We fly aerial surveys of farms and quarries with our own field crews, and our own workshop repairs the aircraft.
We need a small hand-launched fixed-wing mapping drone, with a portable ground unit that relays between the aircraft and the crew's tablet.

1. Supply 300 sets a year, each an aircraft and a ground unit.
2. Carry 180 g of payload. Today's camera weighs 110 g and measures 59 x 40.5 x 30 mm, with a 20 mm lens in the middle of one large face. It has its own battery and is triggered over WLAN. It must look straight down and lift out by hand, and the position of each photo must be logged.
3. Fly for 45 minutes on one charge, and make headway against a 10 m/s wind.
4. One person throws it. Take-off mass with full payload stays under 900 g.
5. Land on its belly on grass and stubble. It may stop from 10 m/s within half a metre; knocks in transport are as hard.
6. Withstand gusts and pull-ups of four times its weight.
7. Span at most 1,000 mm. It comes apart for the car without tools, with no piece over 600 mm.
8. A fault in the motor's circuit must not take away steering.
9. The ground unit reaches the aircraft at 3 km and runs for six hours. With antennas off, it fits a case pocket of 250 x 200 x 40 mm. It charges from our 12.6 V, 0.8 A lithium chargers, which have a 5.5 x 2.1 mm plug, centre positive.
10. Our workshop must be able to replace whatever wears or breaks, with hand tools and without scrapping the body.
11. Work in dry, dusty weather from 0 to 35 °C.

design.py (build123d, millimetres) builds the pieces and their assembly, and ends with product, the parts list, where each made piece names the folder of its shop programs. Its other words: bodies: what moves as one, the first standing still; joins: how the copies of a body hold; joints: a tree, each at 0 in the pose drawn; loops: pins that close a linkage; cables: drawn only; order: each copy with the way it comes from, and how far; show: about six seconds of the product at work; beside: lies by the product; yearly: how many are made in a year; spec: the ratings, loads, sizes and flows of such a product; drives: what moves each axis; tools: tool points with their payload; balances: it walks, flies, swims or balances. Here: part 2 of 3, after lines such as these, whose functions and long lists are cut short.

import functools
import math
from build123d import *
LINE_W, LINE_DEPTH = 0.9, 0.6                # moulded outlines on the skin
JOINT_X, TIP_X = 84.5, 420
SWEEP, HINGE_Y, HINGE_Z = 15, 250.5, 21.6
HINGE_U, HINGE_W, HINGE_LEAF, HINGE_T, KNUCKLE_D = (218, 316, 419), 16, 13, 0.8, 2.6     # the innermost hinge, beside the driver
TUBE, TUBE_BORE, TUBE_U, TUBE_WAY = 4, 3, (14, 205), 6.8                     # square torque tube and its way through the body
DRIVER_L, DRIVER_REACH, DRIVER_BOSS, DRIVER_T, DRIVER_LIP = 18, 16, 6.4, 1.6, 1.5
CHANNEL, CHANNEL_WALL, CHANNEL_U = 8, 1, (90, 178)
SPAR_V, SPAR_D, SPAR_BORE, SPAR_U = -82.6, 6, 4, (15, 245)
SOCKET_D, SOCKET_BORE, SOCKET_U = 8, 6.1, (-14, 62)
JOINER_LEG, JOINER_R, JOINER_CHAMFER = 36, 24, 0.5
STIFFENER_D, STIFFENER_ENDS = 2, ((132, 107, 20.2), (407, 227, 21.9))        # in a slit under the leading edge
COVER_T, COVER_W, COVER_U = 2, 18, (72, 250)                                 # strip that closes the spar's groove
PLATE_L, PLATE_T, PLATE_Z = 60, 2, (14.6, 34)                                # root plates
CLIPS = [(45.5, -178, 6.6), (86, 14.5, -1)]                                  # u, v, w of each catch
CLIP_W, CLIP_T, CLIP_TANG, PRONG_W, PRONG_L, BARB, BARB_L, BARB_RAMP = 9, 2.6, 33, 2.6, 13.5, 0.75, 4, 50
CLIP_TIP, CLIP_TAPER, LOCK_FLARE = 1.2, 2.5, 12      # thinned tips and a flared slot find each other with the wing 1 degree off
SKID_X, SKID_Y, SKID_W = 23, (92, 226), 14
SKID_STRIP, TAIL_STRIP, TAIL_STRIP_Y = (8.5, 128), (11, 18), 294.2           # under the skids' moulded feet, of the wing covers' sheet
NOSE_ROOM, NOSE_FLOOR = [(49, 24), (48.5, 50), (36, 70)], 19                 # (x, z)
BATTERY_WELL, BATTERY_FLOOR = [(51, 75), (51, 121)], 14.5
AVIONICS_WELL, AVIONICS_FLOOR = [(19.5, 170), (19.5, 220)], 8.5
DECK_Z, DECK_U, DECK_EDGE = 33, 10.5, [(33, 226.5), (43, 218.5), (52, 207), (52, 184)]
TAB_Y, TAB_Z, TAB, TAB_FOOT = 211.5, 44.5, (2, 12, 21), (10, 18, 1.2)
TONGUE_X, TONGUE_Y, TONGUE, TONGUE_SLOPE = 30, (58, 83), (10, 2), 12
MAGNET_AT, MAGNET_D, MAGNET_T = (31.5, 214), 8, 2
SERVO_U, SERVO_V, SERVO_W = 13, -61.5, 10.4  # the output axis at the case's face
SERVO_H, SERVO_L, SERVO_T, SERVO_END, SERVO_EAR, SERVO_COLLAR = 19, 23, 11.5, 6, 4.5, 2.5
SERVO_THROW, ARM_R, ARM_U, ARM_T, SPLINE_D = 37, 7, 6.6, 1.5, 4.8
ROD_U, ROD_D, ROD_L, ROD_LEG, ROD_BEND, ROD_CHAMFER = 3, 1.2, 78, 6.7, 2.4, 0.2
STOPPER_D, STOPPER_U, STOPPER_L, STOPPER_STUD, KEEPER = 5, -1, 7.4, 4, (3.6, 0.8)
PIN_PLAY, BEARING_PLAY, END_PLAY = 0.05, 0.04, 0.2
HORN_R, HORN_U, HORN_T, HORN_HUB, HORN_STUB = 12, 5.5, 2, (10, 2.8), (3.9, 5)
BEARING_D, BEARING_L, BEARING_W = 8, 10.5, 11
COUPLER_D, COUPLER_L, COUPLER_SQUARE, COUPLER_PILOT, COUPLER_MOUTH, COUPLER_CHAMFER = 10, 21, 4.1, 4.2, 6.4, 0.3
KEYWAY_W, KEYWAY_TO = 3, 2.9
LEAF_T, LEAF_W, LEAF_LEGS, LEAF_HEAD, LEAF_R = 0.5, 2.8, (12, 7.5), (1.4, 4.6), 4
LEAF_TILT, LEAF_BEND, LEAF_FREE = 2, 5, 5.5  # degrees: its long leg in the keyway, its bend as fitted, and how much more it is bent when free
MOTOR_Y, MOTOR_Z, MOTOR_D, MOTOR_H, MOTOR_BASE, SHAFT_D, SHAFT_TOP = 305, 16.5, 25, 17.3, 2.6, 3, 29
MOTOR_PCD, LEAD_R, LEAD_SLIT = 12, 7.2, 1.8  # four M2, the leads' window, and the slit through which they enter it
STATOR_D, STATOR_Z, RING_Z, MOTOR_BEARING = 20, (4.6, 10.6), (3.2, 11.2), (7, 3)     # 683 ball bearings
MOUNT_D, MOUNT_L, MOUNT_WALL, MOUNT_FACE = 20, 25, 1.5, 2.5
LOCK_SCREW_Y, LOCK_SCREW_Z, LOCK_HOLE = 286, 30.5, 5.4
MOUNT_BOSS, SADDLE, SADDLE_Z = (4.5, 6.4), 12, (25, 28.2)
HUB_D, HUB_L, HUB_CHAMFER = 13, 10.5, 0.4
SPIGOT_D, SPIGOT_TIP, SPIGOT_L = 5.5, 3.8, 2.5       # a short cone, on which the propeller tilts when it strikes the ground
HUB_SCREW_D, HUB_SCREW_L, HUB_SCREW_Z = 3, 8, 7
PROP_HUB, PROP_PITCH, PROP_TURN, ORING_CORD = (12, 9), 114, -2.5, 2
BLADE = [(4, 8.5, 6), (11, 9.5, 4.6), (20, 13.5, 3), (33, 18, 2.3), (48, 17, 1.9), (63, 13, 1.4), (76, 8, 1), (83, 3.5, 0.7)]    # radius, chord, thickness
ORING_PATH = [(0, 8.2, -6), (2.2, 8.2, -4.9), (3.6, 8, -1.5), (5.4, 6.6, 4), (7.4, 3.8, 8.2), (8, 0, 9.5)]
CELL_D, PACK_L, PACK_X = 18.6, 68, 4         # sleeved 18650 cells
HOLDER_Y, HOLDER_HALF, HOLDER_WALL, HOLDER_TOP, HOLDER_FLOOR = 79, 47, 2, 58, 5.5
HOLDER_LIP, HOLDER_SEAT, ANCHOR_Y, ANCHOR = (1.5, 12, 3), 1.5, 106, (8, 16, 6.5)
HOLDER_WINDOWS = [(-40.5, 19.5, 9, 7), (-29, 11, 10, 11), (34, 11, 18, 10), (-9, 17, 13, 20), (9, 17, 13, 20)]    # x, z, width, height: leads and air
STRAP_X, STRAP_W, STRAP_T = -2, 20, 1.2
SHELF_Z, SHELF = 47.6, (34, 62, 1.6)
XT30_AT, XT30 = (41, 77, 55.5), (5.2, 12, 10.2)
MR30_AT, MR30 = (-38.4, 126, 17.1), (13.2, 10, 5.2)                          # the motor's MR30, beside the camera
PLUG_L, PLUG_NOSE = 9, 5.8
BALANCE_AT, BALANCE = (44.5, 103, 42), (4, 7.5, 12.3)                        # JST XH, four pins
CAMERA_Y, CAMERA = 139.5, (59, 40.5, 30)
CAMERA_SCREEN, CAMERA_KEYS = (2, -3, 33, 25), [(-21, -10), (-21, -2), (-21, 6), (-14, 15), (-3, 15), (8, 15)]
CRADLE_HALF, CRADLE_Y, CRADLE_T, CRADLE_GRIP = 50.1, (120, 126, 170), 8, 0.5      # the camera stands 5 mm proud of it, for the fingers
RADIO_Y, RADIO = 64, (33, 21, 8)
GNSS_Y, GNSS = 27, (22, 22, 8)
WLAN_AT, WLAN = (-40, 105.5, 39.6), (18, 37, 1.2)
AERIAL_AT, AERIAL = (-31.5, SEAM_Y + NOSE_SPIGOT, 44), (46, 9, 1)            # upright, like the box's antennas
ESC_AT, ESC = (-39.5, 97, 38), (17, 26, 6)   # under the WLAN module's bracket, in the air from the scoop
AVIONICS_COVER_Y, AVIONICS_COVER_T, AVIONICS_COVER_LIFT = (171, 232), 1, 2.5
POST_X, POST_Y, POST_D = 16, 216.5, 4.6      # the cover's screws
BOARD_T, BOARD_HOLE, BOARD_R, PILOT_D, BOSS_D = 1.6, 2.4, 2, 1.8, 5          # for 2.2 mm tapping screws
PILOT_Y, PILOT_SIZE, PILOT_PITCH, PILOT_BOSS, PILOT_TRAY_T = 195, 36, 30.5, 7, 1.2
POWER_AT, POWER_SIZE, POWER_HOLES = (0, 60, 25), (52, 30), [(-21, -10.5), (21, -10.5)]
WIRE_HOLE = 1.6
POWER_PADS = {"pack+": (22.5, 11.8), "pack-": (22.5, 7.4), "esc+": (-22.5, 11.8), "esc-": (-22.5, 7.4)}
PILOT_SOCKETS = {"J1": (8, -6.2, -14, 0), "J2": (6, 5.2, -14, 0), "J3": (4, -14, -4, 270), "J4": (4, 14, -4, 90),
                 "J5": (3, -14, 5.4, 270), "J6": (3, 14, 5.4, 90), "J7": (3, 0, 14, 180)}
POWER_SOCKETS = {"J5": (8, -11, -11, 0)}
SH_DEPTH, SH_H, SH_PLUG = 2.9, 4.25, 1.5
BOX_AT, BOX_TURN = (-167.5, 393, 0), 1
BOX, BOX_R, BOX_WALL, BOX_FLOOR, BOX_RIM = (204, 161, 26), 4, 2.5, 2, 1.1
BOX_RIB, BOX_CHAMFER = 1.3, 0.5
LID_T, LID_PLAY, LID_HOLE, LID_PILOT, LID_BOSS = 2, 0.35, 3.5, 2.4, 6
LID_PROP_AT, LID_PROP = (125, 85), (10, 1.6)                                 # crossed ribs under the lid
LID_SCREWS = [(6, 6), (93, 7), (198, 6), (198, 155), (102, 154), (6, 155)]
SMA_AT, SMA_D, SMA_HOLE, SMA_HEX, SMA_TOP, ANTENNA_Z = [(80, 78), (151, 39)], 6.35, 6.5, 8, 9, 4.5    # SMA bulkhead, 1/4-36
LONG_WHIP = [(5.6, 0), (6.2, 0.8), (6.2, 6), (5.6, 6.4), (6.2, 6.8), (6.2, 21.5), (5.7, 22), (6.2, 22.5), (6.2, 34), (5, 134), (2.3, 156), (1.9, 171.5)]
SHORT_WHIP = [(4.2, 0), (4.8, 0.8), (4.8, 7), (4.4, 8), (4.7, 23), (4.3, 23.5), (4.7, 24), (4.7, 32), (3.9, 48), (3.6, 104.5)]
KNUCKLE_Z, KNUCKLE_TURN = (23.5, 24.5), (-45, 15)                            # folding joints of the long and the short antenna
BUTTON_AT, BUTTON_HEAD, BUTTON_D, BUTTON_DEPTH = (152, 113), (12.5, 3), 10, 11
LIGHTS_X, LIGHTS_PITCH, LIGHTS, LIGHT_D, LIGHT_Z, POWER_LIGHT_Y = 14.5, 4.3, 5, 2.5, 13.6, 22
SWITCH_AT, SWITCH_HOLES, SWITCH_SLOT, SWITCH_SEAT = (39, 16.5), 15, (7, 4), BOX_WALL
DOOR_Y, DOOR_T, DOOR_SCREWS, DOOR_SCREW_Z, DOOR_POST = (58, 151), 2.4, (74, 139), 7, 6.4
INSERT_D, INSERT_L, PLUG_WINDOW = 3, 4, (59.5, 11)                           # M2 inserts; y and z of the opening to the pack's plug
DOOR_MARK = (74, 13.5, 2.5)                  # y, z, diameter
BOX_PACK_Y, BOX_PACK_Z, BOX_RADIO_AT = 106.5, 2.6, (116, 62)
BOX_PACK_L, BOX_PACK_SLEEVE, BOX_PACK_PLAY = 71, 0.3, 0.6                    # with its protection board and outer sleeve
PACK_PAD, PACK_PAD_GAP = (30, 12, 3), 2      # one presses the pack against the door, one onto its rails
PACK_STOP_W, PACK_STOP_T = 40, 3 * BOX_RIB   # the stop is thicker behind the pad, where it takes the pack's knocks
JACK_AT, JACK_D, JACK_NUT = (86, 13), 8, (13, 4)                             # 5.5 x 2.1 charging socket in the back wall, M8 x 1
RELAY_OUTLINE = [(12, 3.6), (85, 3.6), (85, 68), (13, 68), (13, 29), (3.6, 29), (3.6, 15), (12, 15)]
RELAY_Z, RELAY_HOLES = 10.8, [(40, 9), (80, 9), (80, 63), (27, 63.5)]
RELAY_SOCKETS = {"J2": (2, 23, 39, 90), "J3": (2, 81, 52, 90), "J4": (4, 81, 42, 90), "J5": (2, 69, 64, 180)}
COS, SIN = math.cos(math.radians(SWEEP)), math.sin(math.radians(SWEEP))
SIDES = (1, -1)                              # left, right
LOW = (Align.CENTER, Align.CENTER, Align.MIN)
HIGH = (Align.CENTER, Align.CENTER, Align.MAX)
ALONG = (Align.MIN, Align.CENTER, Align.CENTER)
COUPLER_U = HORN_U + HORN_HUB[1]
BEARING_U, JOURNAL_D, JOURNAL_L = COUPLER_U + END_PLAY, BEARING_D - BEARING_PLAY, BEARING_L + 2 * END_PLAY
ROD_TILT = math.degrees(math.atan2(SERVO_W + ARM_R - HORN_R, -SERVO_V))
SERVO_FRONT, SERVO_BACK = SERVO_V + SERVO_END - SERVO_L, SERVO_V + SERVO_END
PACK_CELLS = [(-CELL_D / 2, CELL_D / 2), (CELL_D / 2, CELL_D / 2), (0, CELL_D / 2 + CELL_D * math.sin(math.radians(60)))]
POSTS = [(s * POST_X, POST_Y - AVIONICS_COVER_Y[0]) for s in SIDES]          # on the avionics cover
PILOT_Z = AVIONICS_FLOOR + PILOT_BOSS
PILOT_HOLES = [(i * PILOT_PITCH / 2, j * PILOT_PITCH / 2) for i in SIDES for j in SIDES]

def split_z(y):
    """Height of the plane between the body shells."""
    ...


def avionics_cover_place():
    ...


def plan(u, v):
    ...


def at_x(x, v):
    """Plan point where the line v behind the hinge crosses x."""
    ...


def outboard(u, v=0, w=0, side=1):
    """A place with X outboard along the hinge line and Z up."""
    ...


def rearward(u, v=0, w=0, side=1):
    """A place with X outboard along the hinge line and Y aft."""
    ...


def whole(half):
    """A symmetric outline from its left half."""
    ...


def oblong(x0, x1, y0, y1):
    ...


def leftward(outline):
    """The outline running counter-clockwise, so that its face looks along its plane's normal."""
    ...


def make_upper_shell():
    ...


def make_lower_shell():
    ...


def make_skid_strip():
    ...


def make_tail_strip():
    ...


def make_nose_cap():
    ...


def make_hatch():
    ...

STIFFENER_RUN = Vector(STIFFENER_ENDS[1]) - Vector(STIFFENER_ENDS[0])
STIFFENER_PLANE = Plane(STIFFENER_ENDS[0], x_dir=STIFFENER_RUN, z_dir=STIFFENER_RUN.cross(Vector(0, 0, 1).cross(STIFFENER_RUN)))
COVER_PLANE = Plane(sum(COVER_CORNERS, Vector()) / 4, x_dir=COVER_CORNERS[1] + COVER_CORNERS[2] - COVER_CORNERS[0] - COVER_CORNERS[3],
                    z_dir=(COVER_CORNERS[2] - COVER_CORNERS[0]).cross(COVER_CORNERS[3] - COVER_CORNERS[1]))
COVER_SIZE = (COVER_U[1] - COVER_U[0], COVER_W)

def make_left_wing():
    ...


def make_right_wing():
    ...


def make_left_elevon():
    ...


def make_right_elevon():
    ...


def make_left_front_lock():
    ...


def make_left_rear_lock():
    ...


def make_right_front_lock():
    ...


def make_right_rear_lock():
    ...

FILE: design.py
def make_wing_clip():
    """Two sprung prongs, barbed with a ramp each way, on a tang; origin at the catch."""
    edge, gap, ramp = CLIP_W / 2, CLIP_W - 2 * PRONG_W, BARB / math.tan(math.radians(BARB_RAMP))
    half = [(CLIP_TANG, edge - 0.6), (CLIP_TANG - 1, edge), (0, edge), (-ramp, edge + BARB), (-ramp - 0.6, edge + BARB), (-BARB_L, edge - 0.8)]
    with BuildPart() as clip:
        with BuildSketch():
            Polygon(*half, *((x, -y) for x, y in half[::-1]), align=None)
            SlotOverall(2 * PRONG_L, gap, mode=Mode.SUBTRACT)
        extrude(amount=CLIP_T / 2, both=True)
        with BuildSketch(Plane.XZ):
            for s in SIDES:
                Polygon(*leftward([(-BARB_L, s * CLIP_TIP / 2), (CLIP_TAPER - BARB_L, s * CLIP_T / 2), (-BARB_L, s * CLIP_T / 2)]), align=None)
        extrude(amount=CLIP_W, both=True, mode=Mode.SUBTRACT)
    return clip.part


def make_root_plate():
    """Plywood rib that takes the spar's bearing load; origin on the spar's axis."""
    with BuildPart() as plate:
        with BuildSketch():
            with Locations((0, PLATE_Z[0] - HINGE_Z)):
                RectangleRounded(PLATE_L, PLATE_Z[1] - PLATE_Z[0], 2, align=(Align.CENTER, Align.MIN))
            SlotOverall(SPAR_D + 1.4, SPAR_D + 0.4, mode=Mode.SUBTRACT)
            with Locations(*((s * PLATE_L / 3.4, 2.5) for s in SIDES)):
                SlotOverall(15, 9, mode=Mode.SUBTRACT)
        extrude(amount=PLATE_T)
    return plate.part


def make_spar_joiner():
    """Rod bent to twice the sweep; origin where its legs' axes meet."""
    with BuildPart() as joiner:
        with BuildLine() as path:
            FilletPolyline((-JOINER_LEG * COS, JOINER_LEG * SIN), (0, 0), (JOINER_LEG * COS, JOINER_LEG * SIN), radius=JOINER_R)
        with BuildSketch(Plane(path.wire() @ 0, z_dir=path.wire() % 0)):
            Circle(SPAR_D / 2)
        sweep()
        chamfer(joiner.faces().filter_by(GeomType.PLANE).edges(), JOINER_CHAMFER)
    return joiner.part


def carbon_tube(d, bore, length):
    with BuildPart() as tube:
        with BuildSketch(Plane.YZ):
            Circle(d / 2)
            if bore:
                Circle(bore / 2, mode=Mode.SUBTRACT)
        extrude(amount=length)
        chamfer(tube.edges().filter_by(GeomType.CIRCLE), 0.3)
    return tube.part


def make_spar():
    return carbon_tube(SPAR_D, SPAR_BORE, SPAR_U[1] - SPAR_U[0])


def make_spar_socket():
    return carbon_tube(SOCKET_D, SOCKET_BORE, SOCKET_U[1] - SOCKET_U[0])


def make_stiffener():
    return carbon_tube(STIFFENER_D, 0, STIFFENER_RUN.length)


def make_wing_cover():
    """Glued over its whole face, under the spar; the same strip serves both wings."""
    with BuildPart() as cover:
        with BuildSketch():
            RectangleRounded(*COVER_SIZE, 3)
        extrude(amount=COVER_T)
    return cover.part


# ================================================================ elevon linkage

def make_torque_tube():
    with BuildPart() as tube:
        with BuildSketch(Plane.YZ):
            Rectangle(TUBE, TUBE)
            Circle(TUBE_BORE / 2, mode=Mode.SUBTRACT)
        extrude(amount=TUBE_U[1] - TUBE_U[0])
        chamfer(tube.faces().sort_by(Axis.X)[0].outer_wire().edges(), 0.3)
    return tube.part


def make_tube_channel():
    """Closes the torque tube's groove from below; origin midway across its back, at its inner end."""
    with BuildPart() as channel:
        with BuildSketch(Plane.YZ):
            Rectangle(CHANNEL, CHANNEL, align=(Align.CENTER, Align.MIN))
            with Locations((0, CHANNEL_WALL)):
                Rectangle(CHANNEL - 2 * CHANNEL_WALL, CHANNEL, align=(Align.CENTER, Align.MIN), mode=Mode.SUBTRACT)
        extrude(amount=CHANNEL_U[1] - CHANNEL_U[0])
    return channel.part


def make_elevon_driver():
    """A jaw on the square torque tube, with a blade that is glued into the elevon."""
    with BuildPart() as driver:
        with BuildSketch(Plane.YZ):
            Polygon(*oblong(-DRIVER_LIP, DRIVER_BOSS / 2, -DRIVER_BOSS / 2, DRIVER_BOSS / 2), align=None)
            Polygon(*oblong(0, DRIVER_REACH, -DRIVER_T / 2, DRIVER_T / 2), align=None)
            Rectangle(TUBE + 0.1, TUBE + 0.1, mode=Mode.SUBTRACT)
        extrude(amount=DRIVER_L)
        chamfer(driver.edges().filter_by(Axis.X).group_by(Axis.Y)[0].sort_by(Axis.Z)[1:3], 0.3)
    return driver.part


def hinge_leaf(way, knuckles):
    with BuildPart() as leaf:
        for x, width in knuckles:
            with BuildSketch(Plane.YZ.offset(x - width / 2)):
                Circle(KNUCKLE_D / 2)
                Polygon(*leftward(oblong(0, way * KNUCKLE_D, -HINGE_T / 2, HINGE_T / 2)), align=None)
            extrude(amount=width)
        with Locations((0, way * (HINGE_LEAF + KNUCKLE_D / 2 + 0.2) / 2, 0)):
            Box(HINGE_W, HINGE_LEAF - KNUCKLE_D / 2 - 0.2, HINGE_T)
        with Locations(*((s * HINGE_W / 4, way * HINGE_LEAF * 0.65, 0) for s in SIDES)):
            Cylinder(1.2, HINGE_T, mode=Mode.SUBTRACT)
        Cylinder(0.4 if way < 0 else 0.45, HINGE_W, rotation=(0, 90, 0), mode=Mode.ADD if way < 0 else Mode.SUBTRACT)
    return leaf.part


def make_hinge_fixed_leaf():
    return hinge_leaf(-1, [(s * HINGE_W * 3 / 8, HINGE_W / 4) for s in SIDES])


def make_hinge_moving_leaf():
    return hinge_leaf(1, [(0, HINGE_W / 2 - 0.2)])


def make_horn():
    """Lever with a square stub, which is glued into the coupler, and a pocket for the leaf's head; origin on the hinge line, at the lever's inner face."""
    with BuildPart() as horn:
        with BuildSketch(Plane.YZ):
            Circle(HORN_HUB[0] / 2)
            with Locations((0, HORN_R)):
                Circle(2.2)
            make_hull()
            with Locations((0, HORN_R)):
                Circle((ROD_D + PIN_PLAY) / 2, mode=Mode.SUBTRACT)
        extrude(amount=HORN_T)
        with BuildSketch(Plane.YZ.offset(HORN_T)):
            Circle(HORN_HUB[0] / 2 - 0.1)
        extrude(amount=HORN_HUB[1] - HORN_T)
        with BuildSketch(Plane.YZ.offset(HORN_HUB[1])):
            Rectangle(HORN_STUB[0], HORN_STUB[0])
        extrude(amount=HORN_STUB[1])
        chamfer(horn.faces().sort_by(Axis.X)[-1].edges(), 0.4)
        with BuildSketch(Plane.YZ.offset(HORN_HUB[1])):
            with Locations((0, LEAF_T / 2 - KEYWAY_TO)):
                Rectangle(LEAF_HEAD[1] + 0.4, LEAF_T + 0.4)
        extrude(amount=-LEAF_HEAD[0] - 0.2, mode=Mode.SUBTRACT)
    return horn.part


def make_horn_bearing():
    """Block with a reamed bore, in which the coupler runs."""
    with BuildPart() as bearing:
        with BuildSketch(Plane.YZ):
            RectangleRounded(BEARING_W, BEARING_W, 2)
            Circle(BEARING_D / 2, mode=Mode.SUBTRACT)
        extrude(amount=BEARING_L)
        chamfer(bearing.edges().filter_by(lambda edge: edge.is_closed), 0.3)
    return bearing.part


def make_coupler():
    """Journal and head, with a broached square for the wing's torque tube and a keyway for the leaf; along Z."""
    with BuildPart() as coupler:
        Cylinder(JOURNAL_D / 2, JOURNAL_L, align=LOW)
        with Locations((0, 0, COUPLER_L)):
            Cylinder(COUPLER_D / 2, COUPLER_L - JOURNAL_L, align=HIGH)
        rims = coupler.edges().filter_by(GeomType.CIRCLE).filter_by(lambda edge: edge.radius > BEARING_D / 2 or edge.center().Z < 1)
        chamfer(rims, COUPLER_CHAMFER)
        with Locations((0, 0, COUPLER_L)):
            CounterSinkHole(COUPLER_PILOT / 2, COUPLER_MOUTH / 2, counter_sink_angle=90)
        Box(COUPLER_SQUARE, COUPLER_SQUARE, COUPLER_L, align=LOW, mode=Mode.SUBTRACT)
        Box(KEYWAY_TO, KEYWAY_W, COUPLER_L, align=(Align.MIN, Align.CENTER, Align.MIN), mode=Mode.SUBTRACT)
    return coupler.part


def make_coupler_leaf():
    """Spring strip with one shallow bend, as fitted, and a head that is shut in between coupler and horn; origin under the head's shoulder."""
    (long, short), bend = LEAF_LEGS, math.radians(LEAF_BEND)
    with BuildPart() as leaf:
        with BuildLine(Plane.XZ):
            FilletPolyline((0, LEAF_T / 2), (long, LEAF_T / 2), (long + short * math.cos(bend), LEAF_T / 2 - short * math.sin(bend)), radius=LEAF_R + LEAF_T / 2)
        with BuildSketch(Plane.YZ):
            Rectangle(LEAF_W, LEAF_T, align=(Align.CENTER, Align.MIN))
        sweep()
        Box(*LEAF_HEAD, LEAF_T, align=(Align.MAX, Align.CENTER, Align.MIN))
    return leaf.part


def make_pushrod():
    """Origin where the axis of its bent leg meets that of its shank, which runs forward."""
    with BuildPart() as rod:
        with BuildLine():
            FilletPolyline((ROD_LEG, 0), (0, 0), (0, -ROD_L), radius=ROD_BEND)
        with BuildSketch(Plane.YZ.offset(ROD_LEG)):
            Circle(ROD_D / 2)
        sweep()
        chamfer(rod.faces().filter_by(GeomType.PLANE).edges(), ROD_CHAMFER)
    return rod.part


def make_rod_keeper():
    with BuildPart() as keeper:
        with BuildSketch(Plane.YZ):
            Circle(KEEPER[0] / 2)
            Circle(ROD_D / 2 - 0.01, mode=Mode.SUBTRACT)
        extrude(amount=KEEPER[1])
    return keeper.part


def make_linkage_stopper():
    """Barrel with a cross hole for the rod, an M3 for the grub screw and an M2 stud; origin at its open end."""
    with BuildPart() as stopper:
        with Locations(Plane.YZ):
            Cylinder(STOPPER_D / 2, STOPPER_L, align=LOW)
            Cylinder(1, STOPPER_L + STOPPER_STUD, align=LOW)
            Cylinder(1.5, ROD_U - STOPPER_U - ROD_D / 2, align=LOW, mode=Mode.SUBTRACT)
        with Locations((ROD_U - STOPPER_U, 0, 0)):
            Cylinder(ROD_D / 2 + 0.05, STOPPER_D, rotation=(90, 0, 0), mode=Mode.SUBTRACT)
    return stopper.part


def make_servo_case():
    """Micro servo on its side; origin on the output axis, at the face under the gear collar."""
    middle = SERVO_END - SERVO_L / 2
    with BuildPart() as case:
        with BuildSketch(Plane.YZ):
            with Locations((middle, 0)):
                RectangleRounded(SERVO_L, SERVO_T, 0.8)
        extrude(amount=SERVO_H)
        with BuildSketch(Plane.YZ.offset(2.5)):
            with Locations((middle, 0)):
                RectangleRounded(SERVO_L + 2 * SERVO_EAR, 9, 1.5)
                with Locations(*((s * (SERVO_L + SERVO_EAR) / 2, 0) for s in SIDES)):
                    Circle(1, mode=Mode.SUBTRACT)
        extrude(amount=1.5)
        with BuildSketch(Plane.YZ):
            Circle(SERVO_T / 2 - 0.3)
            with Locations((-SERVO_T / 2, 0)):
                Circle(2.8)
        extrude(amount=-SERVO_COLLAR)
        with Locations(Plane.YZ.offset(-SERVO_COLLAR)):
            Cylinder(SPLINE_D / 2 + 0.05, 6, align=LOW, mode=Mode.SUBTRACT)
    return case.part


def make_servo_arm():
    """The servo's splined output with its arm and centre screw; same origin as the case."""
    face = ARM_U - SERVO_U
    with BuildPart() as arm:
        with BuildSketch(Plane.YZ.offset(face)):
            Circle(3.3)
            with Locations((0, ARM_R)):
                Circle(2.4)
            make_hull()
            with Locations((0, ARM_R)):
                Circle(1 + PIN_PLAY / 2, mode=Mode.SUBTRACT)
        extrude(amount=ARM_T)
        with Locations(Plane.YZ.offset(face)):
            Cylinder(3.1, -face - SERVO_COLLAR - 0.2, align=LOW)
            Cylinder(SPLINE_D / 2, 3.4 - face, align=LOW)
            Cylinder(1.9, 1.2, align=HIGH)
    return arm.part


# ================================================================ propeller drive

MOTOR_HOLES = [(MOTOR_PCD / 2 * math.cos(a), MOTOR_PCD / 2 * math.sin(a)) for a in (math.radians(45 + 90 * k) for k in range(4))]
BEARING_Z = (0.4, RING_Z[1] + 1 - MOTOR_BEARING[1])


def make_motor_mount():
    """Sleeve and firewall, which slide into the tail from behind; origin at the motor's face, Z aft, Y down.
    Both are slit along the bottom, so that the motor's leads go in sideways with their plug on."""
    boss = Location((0, MOUNT_BOSS[1] - MOUNT_D / 2, LOCK_SCREW_Y - MOTOR_Y), (90, 0, 0))
    with BuildPart() as mount:
        Cylinder(MOUNT_D / 2, MOUNT_L, align=HIGH)
        chamfer(mount.edges().sort_by(Axis.Z)[0], 0.5)
        with Locations((0, 0, -MOUNT_FACE)):
            Cylinder(MOUNT_D / 2 - MOUNT_WALL, MOUNT_L, align=HIGH, mode=Mode.SUBTRACT)
        with Locations(boss):
            Cylinder(MOUNT_BOSS[0] / 2, MOUNT_BOSS[1] - MOUNT_WALL / 2, align=LOW)
            Cylinder(PILOT_D / 2, MOUNT_BOSS[1], align=LOW, mode=Mode.SUBTRACT)
        with BuildSketch():
            Circle(3.5)
            with Locations(*MOTOR_HOLES):
                Circle(1.15)
            with Locations((0, LEAD_R)):
                SlotOverall(5.6, 2.2)
        extrude(amount=-MOUNT_FACE, mode=Mode.SUBTRACT)
        with Locations((0, LEAD_R, 0)):
            Box(LEAD_SLIT, MOUNT_D / 2, MOUNT_L, align=(Align.CENTER, Align.MIN, Align.MAX), mode=Mode.SUBTRACT)
    return mount.part


def make_mount_saddle():
    """Glued into the upper shell; the screw draws the motor mount up into its hollow. Origin on the motor's axis, under the screw."""
    with BuildPart() as saddle:
        with Locations((0, 0, SADDLE_Z[0] - MOTOR_Z)):
            Box(SADDLE, SADDLE, SADDLE_Z[1] - SADDLE_Z[0], align=LOW)
        Cylinder(LOCK_HOLE / 2 - 0.2, LOCK_SCREW_Z - MOTOR_Z, align=LOW)
        Cylinder(MOUNT_D / 2, SADDLE, rotation=(90, 0, 0), mode=Mode.SUBTRACT)
        Hole(BOARD_HOLE / 2)
    return saddle.part


def make_motor_base():
    """Foot and bearing tube; base, stator, ring and bell have their origin at the mounting face."""
    with BuildPart() as base:
        Cylinder(MOTOR_D / 2 - 0.2, MOTOR_BASE, align=LOW)
        chamfer(base.edges().filter_by(GeomType.CIRCLE), 0.5)
        Cylinder(4.5, BEARING_Z[1] + MOTOR_BEARING[1], align=LOW)
        Cylinder(3, MOTOR_H, align=LOW, mode=Mode.SUBTRACT)
        with Locations((0, 0, BEARING_Z[0] + MOTOR_BEARING[1])):
            Cylinder(MOTOR_BEARING[0] / 2, 5, align=HIGH, mode=Mode.SUBTRACT)
        with Locations((0, 0, BEARING_Z[1])):
            Cylinder(MOTOR_BEARING[0] / 2, 5, align=LOW, mode=Mode.SUBTRACT)
        with BuildSketch():
            with Locations(*MOTOR_HOLES):
                Circle(1)
            with PolarLocations(LEAD_R, 4):
                SlotOverall(5.6, 2.2, rotation=90)
        extrude(amount=MOTOR_BASE, mode=Mode.SUBTRACT)
    return base.part


def make_motor_stator():
    """Twelve wound teeth."""
    with BuildPart() as stator:
        with BuildSketch(Plane.XY.offset(STATOR_Z[0])):
            Circle(STATOR_D / 2)
            Circle(STATOR_D / 2 - 0.8, mode=Mode.SUBTRACT)
            with PolarLocations(STATOR_D / 2, 12, 15):
                Rectangle(3, 1.2, mode=Mode.SUBTRACT)
            with PolarLocations(7.4, 12):
                Rectangle(4.4, 1.4)
            Circle(5.7)
            Circle(4.5, mode=Mode.SUBTRACT)
        extrude(amount=STATOR_Z[1] - STATOR_Z[0])
        with BuildSketch(Plane.XY.offset(STATOR_Z[0] - 1.3)):
            with PolarLocations(7.4, 12):
                RectangleRounded(3, 2.9, 0.6)
        extrude(amount=STATOR_Z[1] - STATOR_Z[0] + 2.6)
    return stator.part


def make_motor_ring():
    """The bell's steel ring, lined with fourteen magnets."""
    with BuildPart() as ring:
        with BuildSketch(Plane.XY.offset(RING_Z[0])):
            Circle(MOTOR_D / 2)
            Circle(MOTOR_D / 2 - 0.9, mode=Mode.SUBTRACT)
            with PolarLocations(STATOR_D / 2 + 1.1, 14):
                Rectangle(1.6, 3.8)
        extrude(amount=RING_Z[1] - RING_Z[0])
    return ring.part


def make_motor_bell():
    """The spoked end of the bell, with the shaft."""
    r, z, shaft = MOTOR_D / 2, RING_Z[1], SHAFT_D / 2
    with BuildPart() as bell:
        with BuildSketch(Plane.XZ):
            Polygon((0, -1.2), (shaft, -1.2), (shaft, -0.3), (1.15, -0.3), (1.15, 0.35), (shaft, 0.35), (shaft, z + 1.05), (2.1, z + 1.05), (2.1, z + 2),
                    (5, z + 3), (r - 1.6, z + 0.9), (r - 1.6, z), (r, z), (r, z + 1.3), (6.5, MOTOR_H - 1.4), (6.5, MOTOR_H), (shaft, MOTOR_H),
                    (shaft, SHAFT_TOP - 0.3), (shaft - 0.3, SHAFT_TOP), (0, SHAFT_TOP), align=None)
        revolve(axis=Axis.Z)
        with BuildSketch(Plane.XY.offset(z + 0.5)):
            with PolarLocations(9, 5):
                RectangleRounded(3.6, 6.4, 1.4)
        extrude(amount=6, mode=Mode.SUBTRACT)
    return bell.part


def make_motor_bearing():
    with BuildPart() as bearing:
        Cylinder(MOTOR_BEARING[0] / 2, MOTOR_BEARING[1], align=LOW)
        Hole(SHAFT_D / 2 + 0.02)
    return bearing.part


def make_motor_clip():
    with BuildPart() as clip:
        with BuildSketch():
            Circle(2.9)
            Circle(1.15, mode=Mode.SUBTRACT)
            Polygon((0, 0), (3, -2), (3, 2), align=None, mode=Mode.SUBTRACT)
        extrude(amount=0.6)
    return clip.part


def make_propeller_hub():
    """Clamped on the shaft by two opposed M3 screws, whose heads take the O-ring."""
    with BuildPart() as hub:
        Cylinder(HUB_D / 2, HUB_L, align=LOW)
        chamfer(hub.edges().filter_by(GeomType.CIRCLE), HUB_CHAMFER)
        with Locations((0, 0, HUB_L)):
            Cone(SPIGOT_D / 2, SPIGOT_TIP / 2, SPIGOT_L, align=LOW)
        Hole(SHAFT_D / 2)
        with Locations((0, 0, HUB_SCREW_Z)):
            Cylinder(HUB_SCREW_D / 2, HUB_D, rotation=(90, 0, 0), mode=Mode.SUBTRACT)
    return hub.part


def make_propeller():
    """Two-blade pusher; origin at its seat, Z aft."""
    with BuildPart() as blade:
        for r, chord, thick in BLADE:
            angle = min(math.degrees(math.atan2(PROP_PITCH, 2 * math.pi * r)), 50)
            with BuildSketch(Plane.YZ.offset(r)):
                with Locations((0, PROP_HUB[1] / 2 + 0.2)):
                    Ellipse(chord / 2, thick / 2, rotation=angle)
        loft()
    with BuildPart() as propeller:
        Cylinder(PROP_HUB[0] / 2, PROP_HUB[1], align=LOW)
        with PolarLocations(0, 2):
            add(blade.part)
        Hole(SPIGOT_D / 2 + 0.05)
    return propeller.part


def make_propeller_ring():
    """The O-ring as it is stretched from one screw head, behind both blades, to the other."""
    half = [*ORING_PATH, *((x, -y, z) for x, y, z in ORING_PATH[-2::-1])]
    with BuildPart() as ring:
        with BuildLine() as path:
            Spline(*half, *((-x, y, z) for x, y, z in half[-2:0:-1]), periodic=True)
        loop = path.edge()
        for start in (0, 0.5):
            with BuildSketch(Plane(loop @ start, z_dir=loop % start)):
                Circle(ORING_CORD / 2)
            sweep(path=loop.trim(start, start + 0.5))
    return ring.part


# ================================================================ bay, hatch fittings and electronics

def make_battery_holder():
    """Floor, front wall, radio shelf and brackets, which come out through the hatch as one; origin at the foot of the wall's rear face."""
    high, edge, foot = HOLDER_TOP - BATTERY_FLOOR, HOLDER_HALF, NOSE_FLOOR - BATTERY_FLOOR
    shelf, bracket, floor = SHELF_Z - BATTERY_FLOOR, WLAN_AT[2] - BATTERY_FLOOR, 2 * CELL_D - 3
    with BuildPart() as holder:
        with BuildSketch(Plane.XZ):
            Polygon(*whole([(edge, 0), (edge, high - 8), (edge - 6, high)]), align=None)
            for x, z, *size in HOLDER_WINDOWS:
                with Locations((x, z)):
                    RectangleRounded(*size, 3, mode=Mode.SUBTRACT)
        extrude(amount=HOLDER_WALL)
        with Locations((0, -HOLDER_WALL, high)):
            Box(2 * edge - 14, 2.5, 1.6, align=(Align.CENTER, Align.MAX, Align.MAX))
        with Locations((XT30_AT[0], 0, XT30_AT[2] - XT30[2] / 2 - BATTERY_FLOOR)):
            Box(XT30[0] + 1.2, 4 * HOLDER_WALL + 2, XT30[2], align=LOW, mode=Mode.SUBTRACT)
        with Locations((PACK_X, 0, HOLDER_FLOOR)):
            Box(PACK_L + 1 + 2 * HOLDER_LIP[0], floor, 2, align=(Align.CENTER, Align.MIN, Align.MAX))
            with Locations(*((s * (PACK_L + 1 + HOLDER_LIP[0]) / 2, HOLDER_LIP[1], 0) for s in SIDES)):
                Box(*HOLDER_LIP, align=LOW)
        with Locations(*((s * SKID_X, 0, 0) for s in SIDES)):
            Box(SKID_W, floor, HOLDER_FLOOR, align=(Align.CENTER, Align.MIN, Align.MIN))
        with Locations(*((s * SKID_X, ANCHOR_Y - HOLDER_Y, HOLDER_FLOOR) for s in SIDES)):
            CounterBoreHole(BOARD_HOLE / 2, BOSS_D / 2, HOLDER_FLOOR - HOLDER_SEAT, HOLDER_FLOOR)
        with Locations((STRAP_X, 0, 0)):
            Box(STRAP_W + 1, STRAP_T + 0.4, HOLDER_FLOOR, align=(Align.CENTER, Align.MIN, Align.MIN), mode=Mode.SUBTRACT)
        with Locations((0, -HOLDER_WALL, shelf)):
            Box(*SHELF, align=(Align.CENTER, Align.MAX, Align.MAX))
            Box(1.6, SHELF[1], 6, align=(Align.CENTER, Align.MAX, Align.MAX))
        with Locations((WLAN_AT[0] + 1, 0, bracket)):
            Box(14, WLAN_AT[1] - HOLDER_Y + 10, 1.6, align=(Align.CENTER, Align.MIN, Align.MAX))
        for x, y in POWER_HOLES:
            front, top = POWER_AT[1] + y - HOLDER_Y, POWER_AT[2] - BATTERY_FLOOR
            with Locations((x, -HOLDER_WALL, foot)):
                Box(BOSS_D - 1, -front - HOLDER_WALL, 1.6, align=(Align.CENTER, Align.MAX, Align.MIN))
            with Locations((x, POWER_AT[1] + 2 - HOLDER_Y, foot)):
                Box(BOSS_D - 1, 2, top - foot, align=LOW)
            with Locations((x, front, foot)):
                Cylinder(BOSS_D / 2, top - foot, align=LOW)
                Cylinder(PILOT_D / 2, top - foot, align=LOW, mode=Mode.SUBTRACT)
    return holder.part


def make_holder_anchor():
    """Glued into the belly over a skid; takes one of the holder's screws."""
    with BuildPart() as anchor:
        Box(*ANCHOR, align=HIGH)
        chamfer(anchor.faces().sort_by(Axis.Z)[0].edges(), 0.5)
        Hole(PILOT_D / 2)
    return anchor.part


def pack_section(cells, grow=0, extra=()):
    """The outline round a bundle of cells, across X."""
    with BuildSketch(Plane.YZ) as section:
        for place, r in [*((cell, CELL_D / 2) for cell in cells), *extra]:
            with Locations(place):
                Circle(r + grow)
        make_hull()
    return section.sketch

def pack(cells, length, grow=0):
    with BuildPart() as sleeve:
        extrude(pack_section(cells, grow), amount=length / 2, both=True)
    return sleeve.part


def make_flight_pack():
    return pack(PACK_CELLS, PACK_L)


def make_battery_strap():
    """Hook-and-loop band round the pack and the holder's floor; same origin as the pack."""
    under_floor = [((y, -1), 1) for y in (1 - CELL_D, CELL_D - 5)]
    with BuildPart() as strap:
        extrude(pack_section(PACK_CELLS, STRAP_T, under_floor), amount=STRAP_W / 2, both=True)
        extrude(pack_section(PACK_CELLS, 0, under_floor), amount=STRAP_W, both=True, mode=Mode.SUBTRACT)
    return strap.part


def socket_half(size):
    """The shrouded half of an XT30 or MR30 pair; origin at its solder end."""
    with BuildPart() as socket:
        Box(*size, align=(Align.CENTER, Align.MIN, Align.CENTER))
        with Locations((0, size[1], 0)):
            Box(size[0] - 1.4, PLUG_NOSE + 0.2, size[2] - 1.4, align=(Align.CENTER, Align.MAX, Align.CENTER), mode=Mode.SUBTRACT)
    return socket.part


def plug_half(size):
    """The other half; same origin as its socket."""
    with BuildPart() as plug:
        with Locations((0, size[1], 0)):
            Box(size[0], PLUG_L, size[2], align=(Align.CENTER, Align.MIN, Align.CENTER))
            Box(size[0] - 1.36, PLUG_NOSE, size[2] - 1.36, align=(Align.CENTER, Align.MAX, Align.CENTER))
    return plug.part


def make_power_socket():
    return socket_half(XT30)


def make_power_plug():
    return plug_half(XT30)


def make_motor_socket():
    return socket_half(MR30)


def make_motor_plug():
    return plug_half(MR30)


def make_balance_plug():
    with BuildPart() as plug:
        Box(*BALANCE)
        with Locations(*((0, BALANCE[1] / 2, 2.5 * (k - 1.5)) for k in range(4))):
            Box(1.2, 4, 1.2, mode=Mode.SUBTRACT)
    return plug.part


def make_camera():
    """Lens down; origin in the middle of its front glass."""
    with BuildPart() as camera:
        with BuildSketch():
            RectangleRounded(*CAMERA[:2], 3)
        extrude(amount=CAMERA[2])
        fillet(camera.faces().sort_by(Axis.Z)[-1].edges(), 1)
        Cylinder(10, 1, align=LOW, mode=Mode.SUBTRACT)
        with BuildSketch(Plane.XY.offset(CAMERA[2])):
            with Locations(CAMERA_SCREEN[:2]):
                Rectangle(*CAMERA_SCREEN[2:])
            with Locations(*CAMERA_KEYS):
                RectangleRounded(5, 4, 1)
        extrude(amount=-0.4, mode=Mode.SUBTRACT)
    return camera.part


def make_camera_cradle():
    """A push fit in the bay; hugs the camera, and backs the servos from the front. Origin under the camera's middle."""
    wedge = [(CRADLE_HALF - 12, CRADLE_Y[2]), plan(SERVO_U + 5, SERVO_FRONT - 0.4), at_x(CRADLE_HALF, SERVO_FRONT - 0.4)]
    notch, back = CAMERA[0] / 2 - CRADLE_GRIP, CAMERA_Y + CAMERA[1] / 2 + 0.3
    left = [(notch, back), (notch, CRADLE_Y[0]), (CRADLE_HALF, CRADLE_Y[0]), *wedge[::-1]]
    right = [(-x, max(y, CRADLE_Y[1])) for x, y in left[::-1]]
    with BuildPart() as cradle:
        with BuildSketch() as sketch:
            Polygon(*((x, y - CAMERA_Y) for x, y in left + right), align=None)
            fillet(sketch.vertices(), 1.5)
        extrude(amount=CRADLE_T)
    return cradle.part


def make_avionics_cover():
    """Lies between the servo decks; origin in the middle of its front edge."""
    y0, y1 = AVIONICS_COVER_Y
    half = [((DECK_U - 0.5 - (y - HINGE_Y) * SIN) / COS, y - y0) for y in (y0 + 2, y1)]
    with BuildPart() as cover:
        with BuildSketch() as sketch:
            Polygon(*whole([(half[0][0] - 12, 0), (half[0][0] - 1.5, 7), half[1]]), align=None)
            fillet(sketch.vertices(), 1.5)
            with Locations(*POSTS):
                Circle(BOARD_HOLE / 2 + 0.1, mode=Mode.SUBTRACT)
        extrude(amount=AVIONICS_COVER_T)
    return cover.part


def make_autopilot_tray():
    """Frame with four bosses for the board and two posts for the cover."""
    cover = Pos(0, -PILOT_Y, -AVIONICS_FLOOR) * avionics_cover_place()
    with BuildPart() as tray:
        with BuildSketch():
            RectangleRounded(PILOT_SIZE + 1, PILOT_SIZE + 1, 3)
            RectangleRounded(PILOT_SIZE + 1, POST_Y - PILOT_Y + POST_D / 2 + 0.5, 2, align=(Align.CENTER, Align.MIN))
            RectangleRounded(PILOT_SIZE - 13, PILOT_SIZE - 13, 3, mode=Mode.SUBTRACT)
        extrude(amount=PILOT_TRAY_T)
        with Locations(*PILOT_HOLES):
            Cylinder(BOSS_D / 2, PILOT_BOSS, align=LOW)
            Cylinder(PILOT_D / 2, PILOT_BOSS, align=LOW, mode=Mode.SUBTRACT)
        with Locations(*(cover * Pos(x, y, 0) for x, y in POSTS)):
            Cylinder(POST_D / 2, split_z(POST_Y) + AVIONICS_COVER_LIFT - AVIONICS_FLOOR - PILOT_TRAY_T / 2, align=HIGH)
            Cylinder(PILOT_D / 2, 7.5, align=HIGH, mode=Mode.SUBTRACT)
    return tray.part


def board(outline, holes, wire_holes=()):
    with BuildPart() as laminate:
        with BuildSketch() as sketch:
            Polygon(*outline, align=None)
            fillet(sketch.vertices(), BOARD_R)
            with Locations(*holes):
                Circle(BOARD_HOLE / 2, mode=Mode.SUBTRACT)
            for place in wire_holes:
                with Locations(place):
                    Circle(WIRE_HOLE / 2, mode=Mode.SUBTRACT)
        extrude(amount=BOARD_T)
    return laminate.part


PILOT_OUTLINE = oblong(*(s * PILOT_SIZE / 2 for s in (-1, 1, -1, 1)))
POWER_OUTLINE = oblong(*(s * size / 2 for size in POWER_SIZE for s in (-1, 1)))


def make_autopilot_board():
    return board(PILOT_OUTLINE, PILOT_HOLES)


def make_power_board():
    return board(POWER_OUTLINE, POWER_HOLES, POWER_PADS.values())


def make_relay_board():
    return board(RELAY_OUTLINE, RELAY_HOLES)


@functools.cache
def make_signal_socket(pins):
    """JST SH socket with its keyed plug in it."""
    with BuildPart() as socket:
        Box(pins + 2, SH_DEPTH, SH_H, align=LOW)
        Box(pins + 1, SH_DEPTH - 0.8, SH_H + SH_PLUG, align=LOW)
        with Locations((0, 0, SH_H + 0.4)):
            Box(pins + 2.8, SH_DEPTH - 1.2, 0.7, align=LOW)
    return socket.part


def module(size, corner, edge=0):
    """A cased or sleeved module, standing on its origin."""
    with BuildPart() as case:
        with BuildSketch():
            RectangleRounded(*size[:2], corner)
        extrude(amount=size[2])
        if edge:
            fillet(case.faces().sort_by(Axis.Z)[-1].edges(), edge)
    return case.part


def make_radio():
    return module(RADIO, 2.5, 1)


def make_satellite_receiver():
    with BuildPart() as receiver:
        add(module((*GNSS[:2], GNSS[2] / 2), 1.5))
        add(module((GNSS[0] - 4, GNSS[1] - 4, GNSS[2]), 2.5))
    return receiver.part


def make_wlan_module():
    with BuildPart() as wlan:
        add(module(WLAN, 1))
        with Locations((1, 13, WLAN[2])):
            Box(11, 6, 2.5, align=LOW)
        with Locations((7.5, -3, WLAN[2])):
            Box(2.5, 20, 2.5, align=LOW)
        with Locations(*((-4, -14 + 1.6 * k, WLAN[2]) for k in range(7))):
            Box(5, 0.7, 0.2, align=LOW)
    return wlan.part


def make_nose_aerial():
    return module(AERIAL, 1)


def make_speed_controller():
    return module(ESC, 2.5, 1.5)


def make_pull_tab():
    """Ribbed tab that comes up through the hatch; origin on top of its foot."""
    with BuildPart() as tab:
        with BuildSketch(Plane.YZ) as blade:
            Rectangle(*TAB[1:], align=(Align.CENTER, Align.MIN))
            fillet(blade.vertices().group_by(Axis.Y)[-1], 2)
        extrude(amount=TAB[0] / 2, both=True)
        with Locations(*((s * TAB[0] / 2, 0, TAB[2] - 2.8 * k) for s in SIDES for k in (1, 2, 3))):
            Box(0.9, TAB[1] - 3, 1.3, mode=Mode.SUBTRACT)
        Box(*TAB_FOOT, align=HIGH)
    return tab.part


def make_hatch_tongue():
    with BuildPart() as tongue:
        with BuildSketch() as sketch:
            Rectangle(TONGUE[0], TONGUE_Y[1] - TONGUE_Y[0], align=(Align.CENTER, Align.MIN))
            fillet(sketch.vertices().group_by(Axis.Y)[0], 3)
        extrude(amount=TONGUE[1])
    return tongue.part


def make_magnet():
    with BuildPart() as magnet:
        Cylinder(MAGNET_D / 2, MAGNET_T, align=LOW)
        chamfer(magnet.edges().filter_by(GeomType.CIRCLE), 0.15)
    return magnet.part


# ================================================================ ground box

LID_Z = BOX[2] - LID_T
LIGHT_XS = [LIGHTS_X + k * LIGHTS_PITCH for k in range(LIGHTS)]
BOX_PACK_W = 3 * CELL_D + 2 * BOX_PACK_SLEEVE
BAY_HALF, BAY_END = BOX_PACK_W / 2 + BOX_PACK_PLAY, DOOR_T + BOX_PACK_L + PACK_PAD_GAP     # the pack's bay


def rib(x0, x1, y0, y1, top):
    return Solid.make_box(x1 - x0, y1 - y0, top - BOX_FLOOR, Plane((x0, y0, BOX_FLOOR)))


def lid_boss(*place):
    """A boss that runs into the nearest wall, or into both at a corner."""
    spans = [(BOX_WALL if at < 2 * LID_BOSS else at - LID_BOSS / 2, size - BOX_WALL if at > size - 2 * LID_BOSS else at + LID_BOSS / 2)
             for at, size in zip(place, BOX)]
    return rib(*spans[0], *spans[1], LID_Z)


def box_ribs():
    """The door's frame and posts, the pack's rails, guides and stop, and the lid's bosses and prop."""
    half, frame = BOX_RIB / 2, DOOR_T + BOX_WALL
    return [rib(DOOR_T, frame, DOOR_Y[0] - BOX_WALL, DOOR_Y[1] + BOX_WALL, LID_Z),
            *(rib(DOOR_T, DOOR_T + INSERT_L + 2.5, y - DOOR_POST / 2, y + DOOR_POST / 2, DOOR_SCREW_Z + DOOR_POST / 2) for y in DOOR_SCREWS),
            *(rib(start, BAY_END, y - half, y + half, top) for s in SIDES
              for start, y, top in ((frame, BOX_PACK_Y + s * CELL_D, BOX_PACK_Z), (14, BOX_PACK_Y + s * (BAY_HALF + half), RELAY_Z + 5))),
            *(rib(BAY_END, BAY_END + thick, BOX_PACK_Y - reach, BOX_PACK_Y + reach, BOX_PACK_Z + PACK_PAD[1] + 2)
              for thick, reach in ((BOX_RIB, BAY_HALF + BOX_RIB), (PACK_STOP_T, PACK_STOP_W / 2))),
            *(rib(x - a / 2, x + a / 2, y - b / 2, y + b / 2, LID_Z) for x, y in [LID_PROP_AT] for a, b in (LID_PROP, LID_PROP[::-1])),
            *(lid_boss(x, y) for x, y in LID_SCREWS)]


def make_box_tray():
    middle = (BOX[0] / 2, BOX[1] / 2)
    with BuildPart() as tray:
        with BuildSketch():
            with Locations(middle):
                RectangleRounded(*BOX[:2], BOX_R)
        extrude(amount=BOX[2])
        chamfer(tray.faces().sort_by(Axis.Z)[0].edges(), BOX_CHAMFER)
        # The hollow, and the lid's rebate
        for z, wall in ((BOX_FLOOR, BOX_WALL), (LID_Z, BOX_RIM)):
            with BuildSketch(Plane.XY.offset(z)):
                with Locations(middle):
                    RectangleRounded(BOX[0] - 2 * wall, BOX[1] - 2 * wall, BOX_R - wall)
            extrude(amount=BOX[2], mode=Mode.SUBTRACT)
        add(box_ribs())
        with Locations(*((x, y, BOX_FLOOR) for x, y in RELAY_HOLES)):
            Cylinder(BOSS_D / 2, RELAY_Z - BOX_FLOOR, align=LOW)
        for places, d, top, depth in ((LID_SCREWS, LID_PILOT, LID_Z, 11), (RELAY_HOLES, PILOT_D, RELAY_Z, 7)):
            with Locations(*((x, y, top) for x, y in places)):
                Cylinder(d / 2, depth, align=HIGH, mode=Mode.SUBTRACT)
        # Left wall: the door's seat and insert holes, the way to the pack and its plug, the switch and the power light
        with BuildSketch(Plane.YZ):
            Polygon(*oblong(*DOOR_Y, 0, BOX[2]), align=None)
        extrude(amount=DOOR_T, mode=Mode.SUBTRACT)
        with BuildSketch(Plane.YZ):
            Polygon(*oblong(BOX_PACK_Y - BAY_HALF, BOX_PACK_Y + BAY_HALF, BOX_PACK_Z, LID_Z), align=None)
            Polygon(*oblong(PLUG_WINDOW[0], BOX_PACK_Y, PLUG_WINDOW[1], LID_Z), align=None)
            with Locations(*((y, DOOR_SCREW_Z) for y in DOOR_SCREWS)):
                Circle(INSERT_D / 2)
        extrude(amount=DOOR_T + INSERT_L + 1, mode=Mode.SUBTRACT)
        with BuildSketch(Plane.YZ):
            with Locations((POWER_LIGHT_Y, LIGHT_Z)):
                Circle(LIGHT_D / 2)
            with Locations(SWITCH_AT):
                Rectangle(*SWITCH_SLOT)
                with Locations(*((s * SWITCH_HOLES / 2, 0) for s in SIDES)):
                    Circle(1.15)
        extrude(amount=BOX_WALL, mode=Mode.SUBTRACT)
        # Front wall: the lights. Back wall: the charging socket
        with BuildSketch(Plane.XZ):
            with Locations(*((x, LIGHT_Z) for x in LIGHT_XS)):
                Circle(LIGHT_D / 2)
        extrude(amount=-BOX_WALL, mode=Mode.SUBTRACT)
        with BuildSketch(Plane.XZ.offset(-BOX[1])):
            with Locations(JACK_AT):
                Circle(JACK_D / 2 + 0.2)
        extrude(amount=BOX_WALL, mode=Mode.SUBTRACT)
    return tray.part


def make_battery_door():
    """A length of the left wall; outer face on z = 0, X along the wall from its middle, Y up."""
    with BuildPart() as door:
        Box(DOOR_Y[1] - DOOR_Y[0] - 0.6, LID_Z, DOOR_T, align=(Align.CENTER, Align.MIN, Align.MIN))
        Box(DOOR_Y[1] - DOOR_Y[0] - 0.6, BOX[2], BOX_RIM, align=(Align.CENTER, Align.MIN, Align.MIN))
        with Locations(*((y - sum(DOOR_Y) / 2, DOOR_SCREW_Z) for y in DOOR_SCREWS)):
            Cylinder(BOARD_HOLE / 2, DOOR_T, align=LOW, mode=Mode.SUBTRACT)
            Cylinder(2.3, 1, align=LOW, mode=Mode.SUBTRACT)
        with Locations((DOOR_MARK[0] - sum(DOOR_Y) / 2, DOOR_MARK[1])):
            Cylinder(DOOR_MARK[2] / 2, LINE_DEPTH, align=LOW, mode=Mode.SUBTRACT)
    return door.part


def make_door_insert():
    with BuildPart() as insert:
        Cylinder(INSERT_D / 2, INSERT_L, align=HIGH)
        Hole(1)
    return insert.part


def make_box_lid():
    inset = BOX_RIM + LID_PLAY
    with BuildPart() as lid:
        with BuildSketch():
            with Locations((BOX[0] / 2, BOX[1] / 2)):
                RectangleRounded(BOX[0] - 2 * inset, BOX[1] - 2 * inset, BOX_R - BOX_RIM)
            for places, d in ((LID_SCREWS, LID_HOLE), (SMA_AT, SMA_HOLE), ([BUTTON_AT], BUTTON_D + 0.2)):
                with Locations(*places):
                    Circle(d / 2, mode=Mode.SUBTRACT)
        extrude(amount=LID_T)
    return lid.part


def make_box_pack():
    return pack([(k * CELL_D, CELL_D / 2 + BOX_PACK_SLEEVE) for k in (-1, 0, 1)], BOX_PACK_L, BOX_PACK_SLEEVE)


def make_pack_pad():
    with BuildPart() as pad:
        with BuildSketch():
            RectangleRounded(*PACK_PAD[:2], 2)
        extrude(amount=PACK_PAD[2])
    return pad.part


def make_charging_socket():
    """Panel socket for a 5.5 x 2.1 plug; origin on the wall's outer face, Z outward."""
    with BuildPart() as socket:
        Cylinder(5, 2, align=LOW)
        Cylinder(JACK_D / 2, 8, align=HIGH)
        Cylinder(3.25, 13, align=HIGH)
        with BuildSketch(Plane.XY.offset(2)):
            Circle(2.8)
            Circle(1, mode=Mode.SUBTRACT)
        extrude(amount=-10.5, mode=Mode.SUBTRACT)
    return socket.part


def make_pack_socket():
    """JST PH socket, two pins, lying, with its keyed plug; the lead leaves toward +Y."""
    with BuildPart() as socket:
        Box(5.9, 7.6, 4.8, align=LOW)
        with Locations((0, 3.8, 0.5)):
            Box(5, 4, 3.8, align=LOW)
    return socket.part


def hexagon(flats, height, bore):
    with BuildPart() as nut:
        with BuildSketch():
            RegularPolygon(flats / 2, 6, major_radius=False)
            Circle(bore / 2, mode=Mode.SUBTRACT)
        extrude(amount=height)
    return nut.part


def make_antenna_socket():
    """SMA bulkhead socket; origin on top of the lid."""
    with BuildPart() as socket:
        with Locations((0, 0, -LID_T - 2)):
            add(hexagon(SMA_HEX, 2, 1))
            Cylinder(SMA_D / 2, SMA_TOP + LID_T + 2, align=LOW)
            Cylinder(2, 6, align=HIGH)
    return socket.part


def make_antenna_nut():
    with BuildPart() as nut:
        add(hexagon(SMA_HEX, 2.6, SMA_D))
        Cylinder(5, 0.6, align=LOW)
        Hole(SMA_D / 2)
    return nut.part


def whip(outline, knuckle):
    """Dipole in its sheath, with the slot of its folding joint."""
    with BuildPart() as antenna:
        with BuildSketch(Plane.XZ):
            r, top = outline[-1]
            with BuildLine():
                Polyline((0, top + r), (0, SMA_TOP - ANTENNA_Z), (SMA_D / 2, SMA_TOP - ANTENNA_Z), (SMA_D / 2, 0), *outline)
                RadiusArc((r, top), (0, top + r), -r)
            make_face()
        revolve(axis=Axis.Z)
        with Locations((0, -outline[1][0], knuckle)):
            Box(outline[1][0] * 0.8, outline[1][0] * 1.2, 9, align=LOW, mode=Mode.SUBTRACT)
    return antenna.part


def make_long_antenna():
    return whip(LONG_WHIP, KNUCKLE_Z[0])


def make_short_antenna():
    return whip(SHORT_WHIP, KNUCKLE_Z[1])


def make_button():
    with BuildPart() as button:
        Cylinder(BUTTON_HEAD[0] / 2, BUTTON_HEAD[1] - 0.6, align=LOW)
        Cylinder(BUTTON_D / 2 - 0.6, BUTTON_HEAD[1], align=LOW)
        Cylinder(BUTTON_D / 2, BUTTON_DEPTH, align=HIGH)
        with Locations(*((0, s * 2, -BUTTON_DEPTH) for s in SIDES)):
            Box(2, 0.5, 3, align=HIGH)
    return button.part


def make_button_nut():
    return hexagon(13, 2, BUTTON_D)


def make_power_switch():
    """Panel slide switch; origin on the wall's inner face, X into the box."""
    with BuildPart() as switch:
        with BuildSketch(Plane.YZ):
            RectangleRounded(SWITCH_HOLES + 4.5, 5.6, 1)
            with Locations(*((s * SWITCH_HOLES / 2, 0) for s in SIDES)):
                Circle(1, mode=Mode.SUBTRACT)
        extrude(amount=1.2)
        Box(5.5, 10.6, 5.6, align=ALONG)
        with Locations((-BOX_WALL - 4, -1.5, 0)):
            Box(BOX_WALL + 4, 3, 3, align=ALONG)
        with Locations(*((5.5, y, 0) for y in (-3, 0, 3))):
            Box(3, 0.5, 1.8, align=ALONG)
    return switch.part


# ================================================================ screws

@functools.cache
def pan_screw(d, length, head, high, pointed=False):
    """Cross-recessed pan head."""
    point = (d * 0.1, d * 0.8) if pointed else (d * 0.38, d * 0.12)
    with BuildPart() as screw:
        with BuildSketch(Plane.XZ):
            Polygon((0, -length), (point[0], -length), (d / 2, point[1] - length), (d / 2, 0), (head / 2, 0), (head / 2, high * 0.5),
                    (head * 0.32, high), (0, high), align=None)
        revolve(axis=Axis.Z)
        with Locations((0, 0, high)):
            for turn in (0, 90):
                Box(head * 0.52, d * 0.2, high * 0.55, rotation=(0, 0, turn), align=HIGH, mode=Mode.SUBTRACT)
    return screw.part


def socket_screw(d, length, head=0):
    """Cap screw, or without a head a grub screw."""
    with BuildPart() as screw:
        Cylinder(d / 2, length, align=HIGH)
        chamfer(screw.edges().sort_by(Axis.Z)[0], d * 0.12)
        if head:
            Cylinder(head / 2, d, align=LOW)
        with BuildSketch(Plane.XY.offset(d if head else 0)):
            RegularPolygon(0.75, 6, major_radius=False)
        extrude(amount=-1.1, mode=Mode.SUBTRACT)
    return screw.part


# ================================================================ places in the product

AFT = Rot(-90, 0, 0)                         # Z points aft, Y down
MOTOR = Pos(0, MOTOR_Y, MOTOR_Z) * AFT
HUB = MOTOR * Pos(0, 0, MOTOR_H) * Rot(0, 0, PROP_TURN)
PROPELLER = HUB * Pos(0, 0, HUB_L)
HOLDER = Pos(0, HOLDER_Y, BATTERY_FLOOR)
PILOT = Pos(0, PILOT_Y, PILOT_Z)
POWER = Pos(*POWER_AT)
GROUND = Location(BOX_AT, (0, 0, BOX_TURN))
RELAY = GROUND * Pos(0, 0, RELAY_Z)
LID = GROUND * Pos(0, 0, BOX[2])
JACK = GROUND * Pos(JACK_AT[0], BOX[1], JACK_AT[1]) * AFT
INWARD, OUTWARD = Rot(0, -90, 0), Rot(0, 90, 0)      # turn Z to -X, and to +X
BOARDS = [(PILOT, PILOT_SOCKETS, "Autopilot board-1"), (POWER, POWER_SOCKETS, "Power board-1"), (RELAY, RELAY_SOCKETS, "Relay board-1")]


def on_rod(u, v, w, side):
    """A place on a pushrod's line, with X outboard and Y along the rod."""
    return rearward(u, v, w, side) * Rot(-side * ROD_TILT, 0, 0)


def stopper_place(u, side):
    return on_rod(u, SERVO_V, SERVO_W + ARM_R, side)


def plate_place(x, side):
    """A root plate whose inner face is at x."""
    return Plane((x if side > 0 else -x - PLATE_T, at_x(x + PLATE_T / 2, SPAR_V)[1], HINGE_Z), x_dir=(0, 1, 0), z_dir=(1, 0, 0)).location


def mirrored(plane):
    """The right wing's place for a piece that is turned over."""
    origin, along, normal = (Vector(-v.X, v.Y, v.Z) for v in (plane.origin, plane.x_dir, plane.z_dir))
    return Plane(origin, x_dir=along, z_dir=-normal)


def socket_places(pins):
    return [place * Location((x, y, BOARD_T), (0, 0, turn)) for place, sockets, _ in BOARDS for n, x, y, turn in sockets.values() if n == pins]


if __name__ == "__main__":
    clip, plate, magnet, tongue, radio = make_wing_clip(), make_root_plate(), make_magnet(), make_hatch_tongue(), make_radio()
    fixed_leaf, moving_leaf, motor_bearing = make_hinge_fixed_leaf(), make_hinge_moving_leaf(), make_motor_bearing()
    small_screw, lid_screw = pan_screw(2.2, 6.5, 4.2, 1.8, True), pan_screw(2.9, 9.5, 5.5, 2.4, True)
    assembly = Compound(children=[
        Location() * make_lower_shell(),  # Lower shell-1
        *[Pos(s * SKID_X, sum(SKID_Y) / 2, 0) * make_skid_strip() for s in SIDES],  # Skid strip
        Pos(0, TAIL_STRIP_Y, 0) * make_tail_strip(),  # Tail strip-1
        Location() * make_upper_shell(),  # Upper shell-1
        Location() * make_nose_cap(),  # Nose cap-1
        Location() * make_hatch(),  # Hatch-1
        Location() * make_left_wing(),  # Left wing-1
        Location() * make_right_wing(),  # Right wing-1
        Location() * make_left_elevon(),  # Left elevon-1
        Location() * make_right_elevon(),  # Right elevon-1
        Location() * make_left_front_lock(),  # Left front lock-1
        Location() * make_right_front_lock(),  # Right front lock-1
        Location() * make_left_rear_lock(),  # Left rear lock-1
        Location() * make_right_rear_lock(),  # Right rear lock-1
        *[outboard(*catch, side) * clip for catch in CLIPS for side in SIDES],  # Wing clip
        *[plate_place(x, side) * plate for x in (JOINT_X - PLATE_T, JOINT_X) for side in SIDES],  # Root plate
        Pos(*at_x(0, SPAR_V), HINGE_Z) * make_spar_joiner(),  # Spar joiner-1
        *[outboard(SOCKET_U[0], SPAR_V, 0, side) * make_spar_socket() for side in SIDES],  # Spar socket
        *[outboard(SPAR_U[0], SPAR_V, 0, side) * make_spar() for side in SIDES],  # Spar
        *[plane.location * make_wing_cover() for plane in (COVER_PLANE, mirrored(COVER_PLANE.offset(COVER_T)))],  # Wing cover
        *[plane.location * make_stiffener() for plane in (STIFFENER_PLANE, mirrored(STIFFENER_PLANE))],  # Stiffener
        *[outboard(CHANNEL_U[0], 0, DRIVER_BOSS / 2 - CHANNEL, side) * make_tube_channel() for side in SIDES],  # Tube channel
        *[outboard(TUBE_U[0], 0, 0, side) * make_torque_tube() for side in SIDES],  # Torque tube
        *[rearward(TUBE_U[1] - DRIVER_L, 0, 0, side) * make_elevon_driver() for side in SIDES],  # Elevon driver
        *[rearward(u, 0, 0, side) * fixed_leaf for u in HINGE_U for side in SIDES],  # Hinge fixed leaf
        *[rearward(u, 0, 0, side) * moving_leaf for u in HINGE_U for side in SIDES],  # Hinge moving leaf
        *[outboard(HORN_U, 0, 0, side) * make_horn() for side in SIDES],  # Horn
        *[outboard(BEARING_U, 0, 0, side) * make_horn_bearing() for side in SIDES],  # Horn bearing
        *[outboard(COUPLER_U, 0, 0, side) * OUTWARD * make_coupler() for side in SIDES],  # Coupler
        *[outboard(COUPLER_U, 0, -KEYWAY_TO, side) * Rot(0, -LEAF_TILT, 0) * make_coupler_leaf() for side in SIDES],  # Coupler leaf
        *[on_rod(ROD_U, 0, HORN_R, side) * make_pushrod() for side in SIDES],  # Pushrod
        *[outboard(HORN_U + HORN_T + 0.2, 0, HORN_R, side) * make_rod_keeper() for side in SIDES],  # Rod keeper
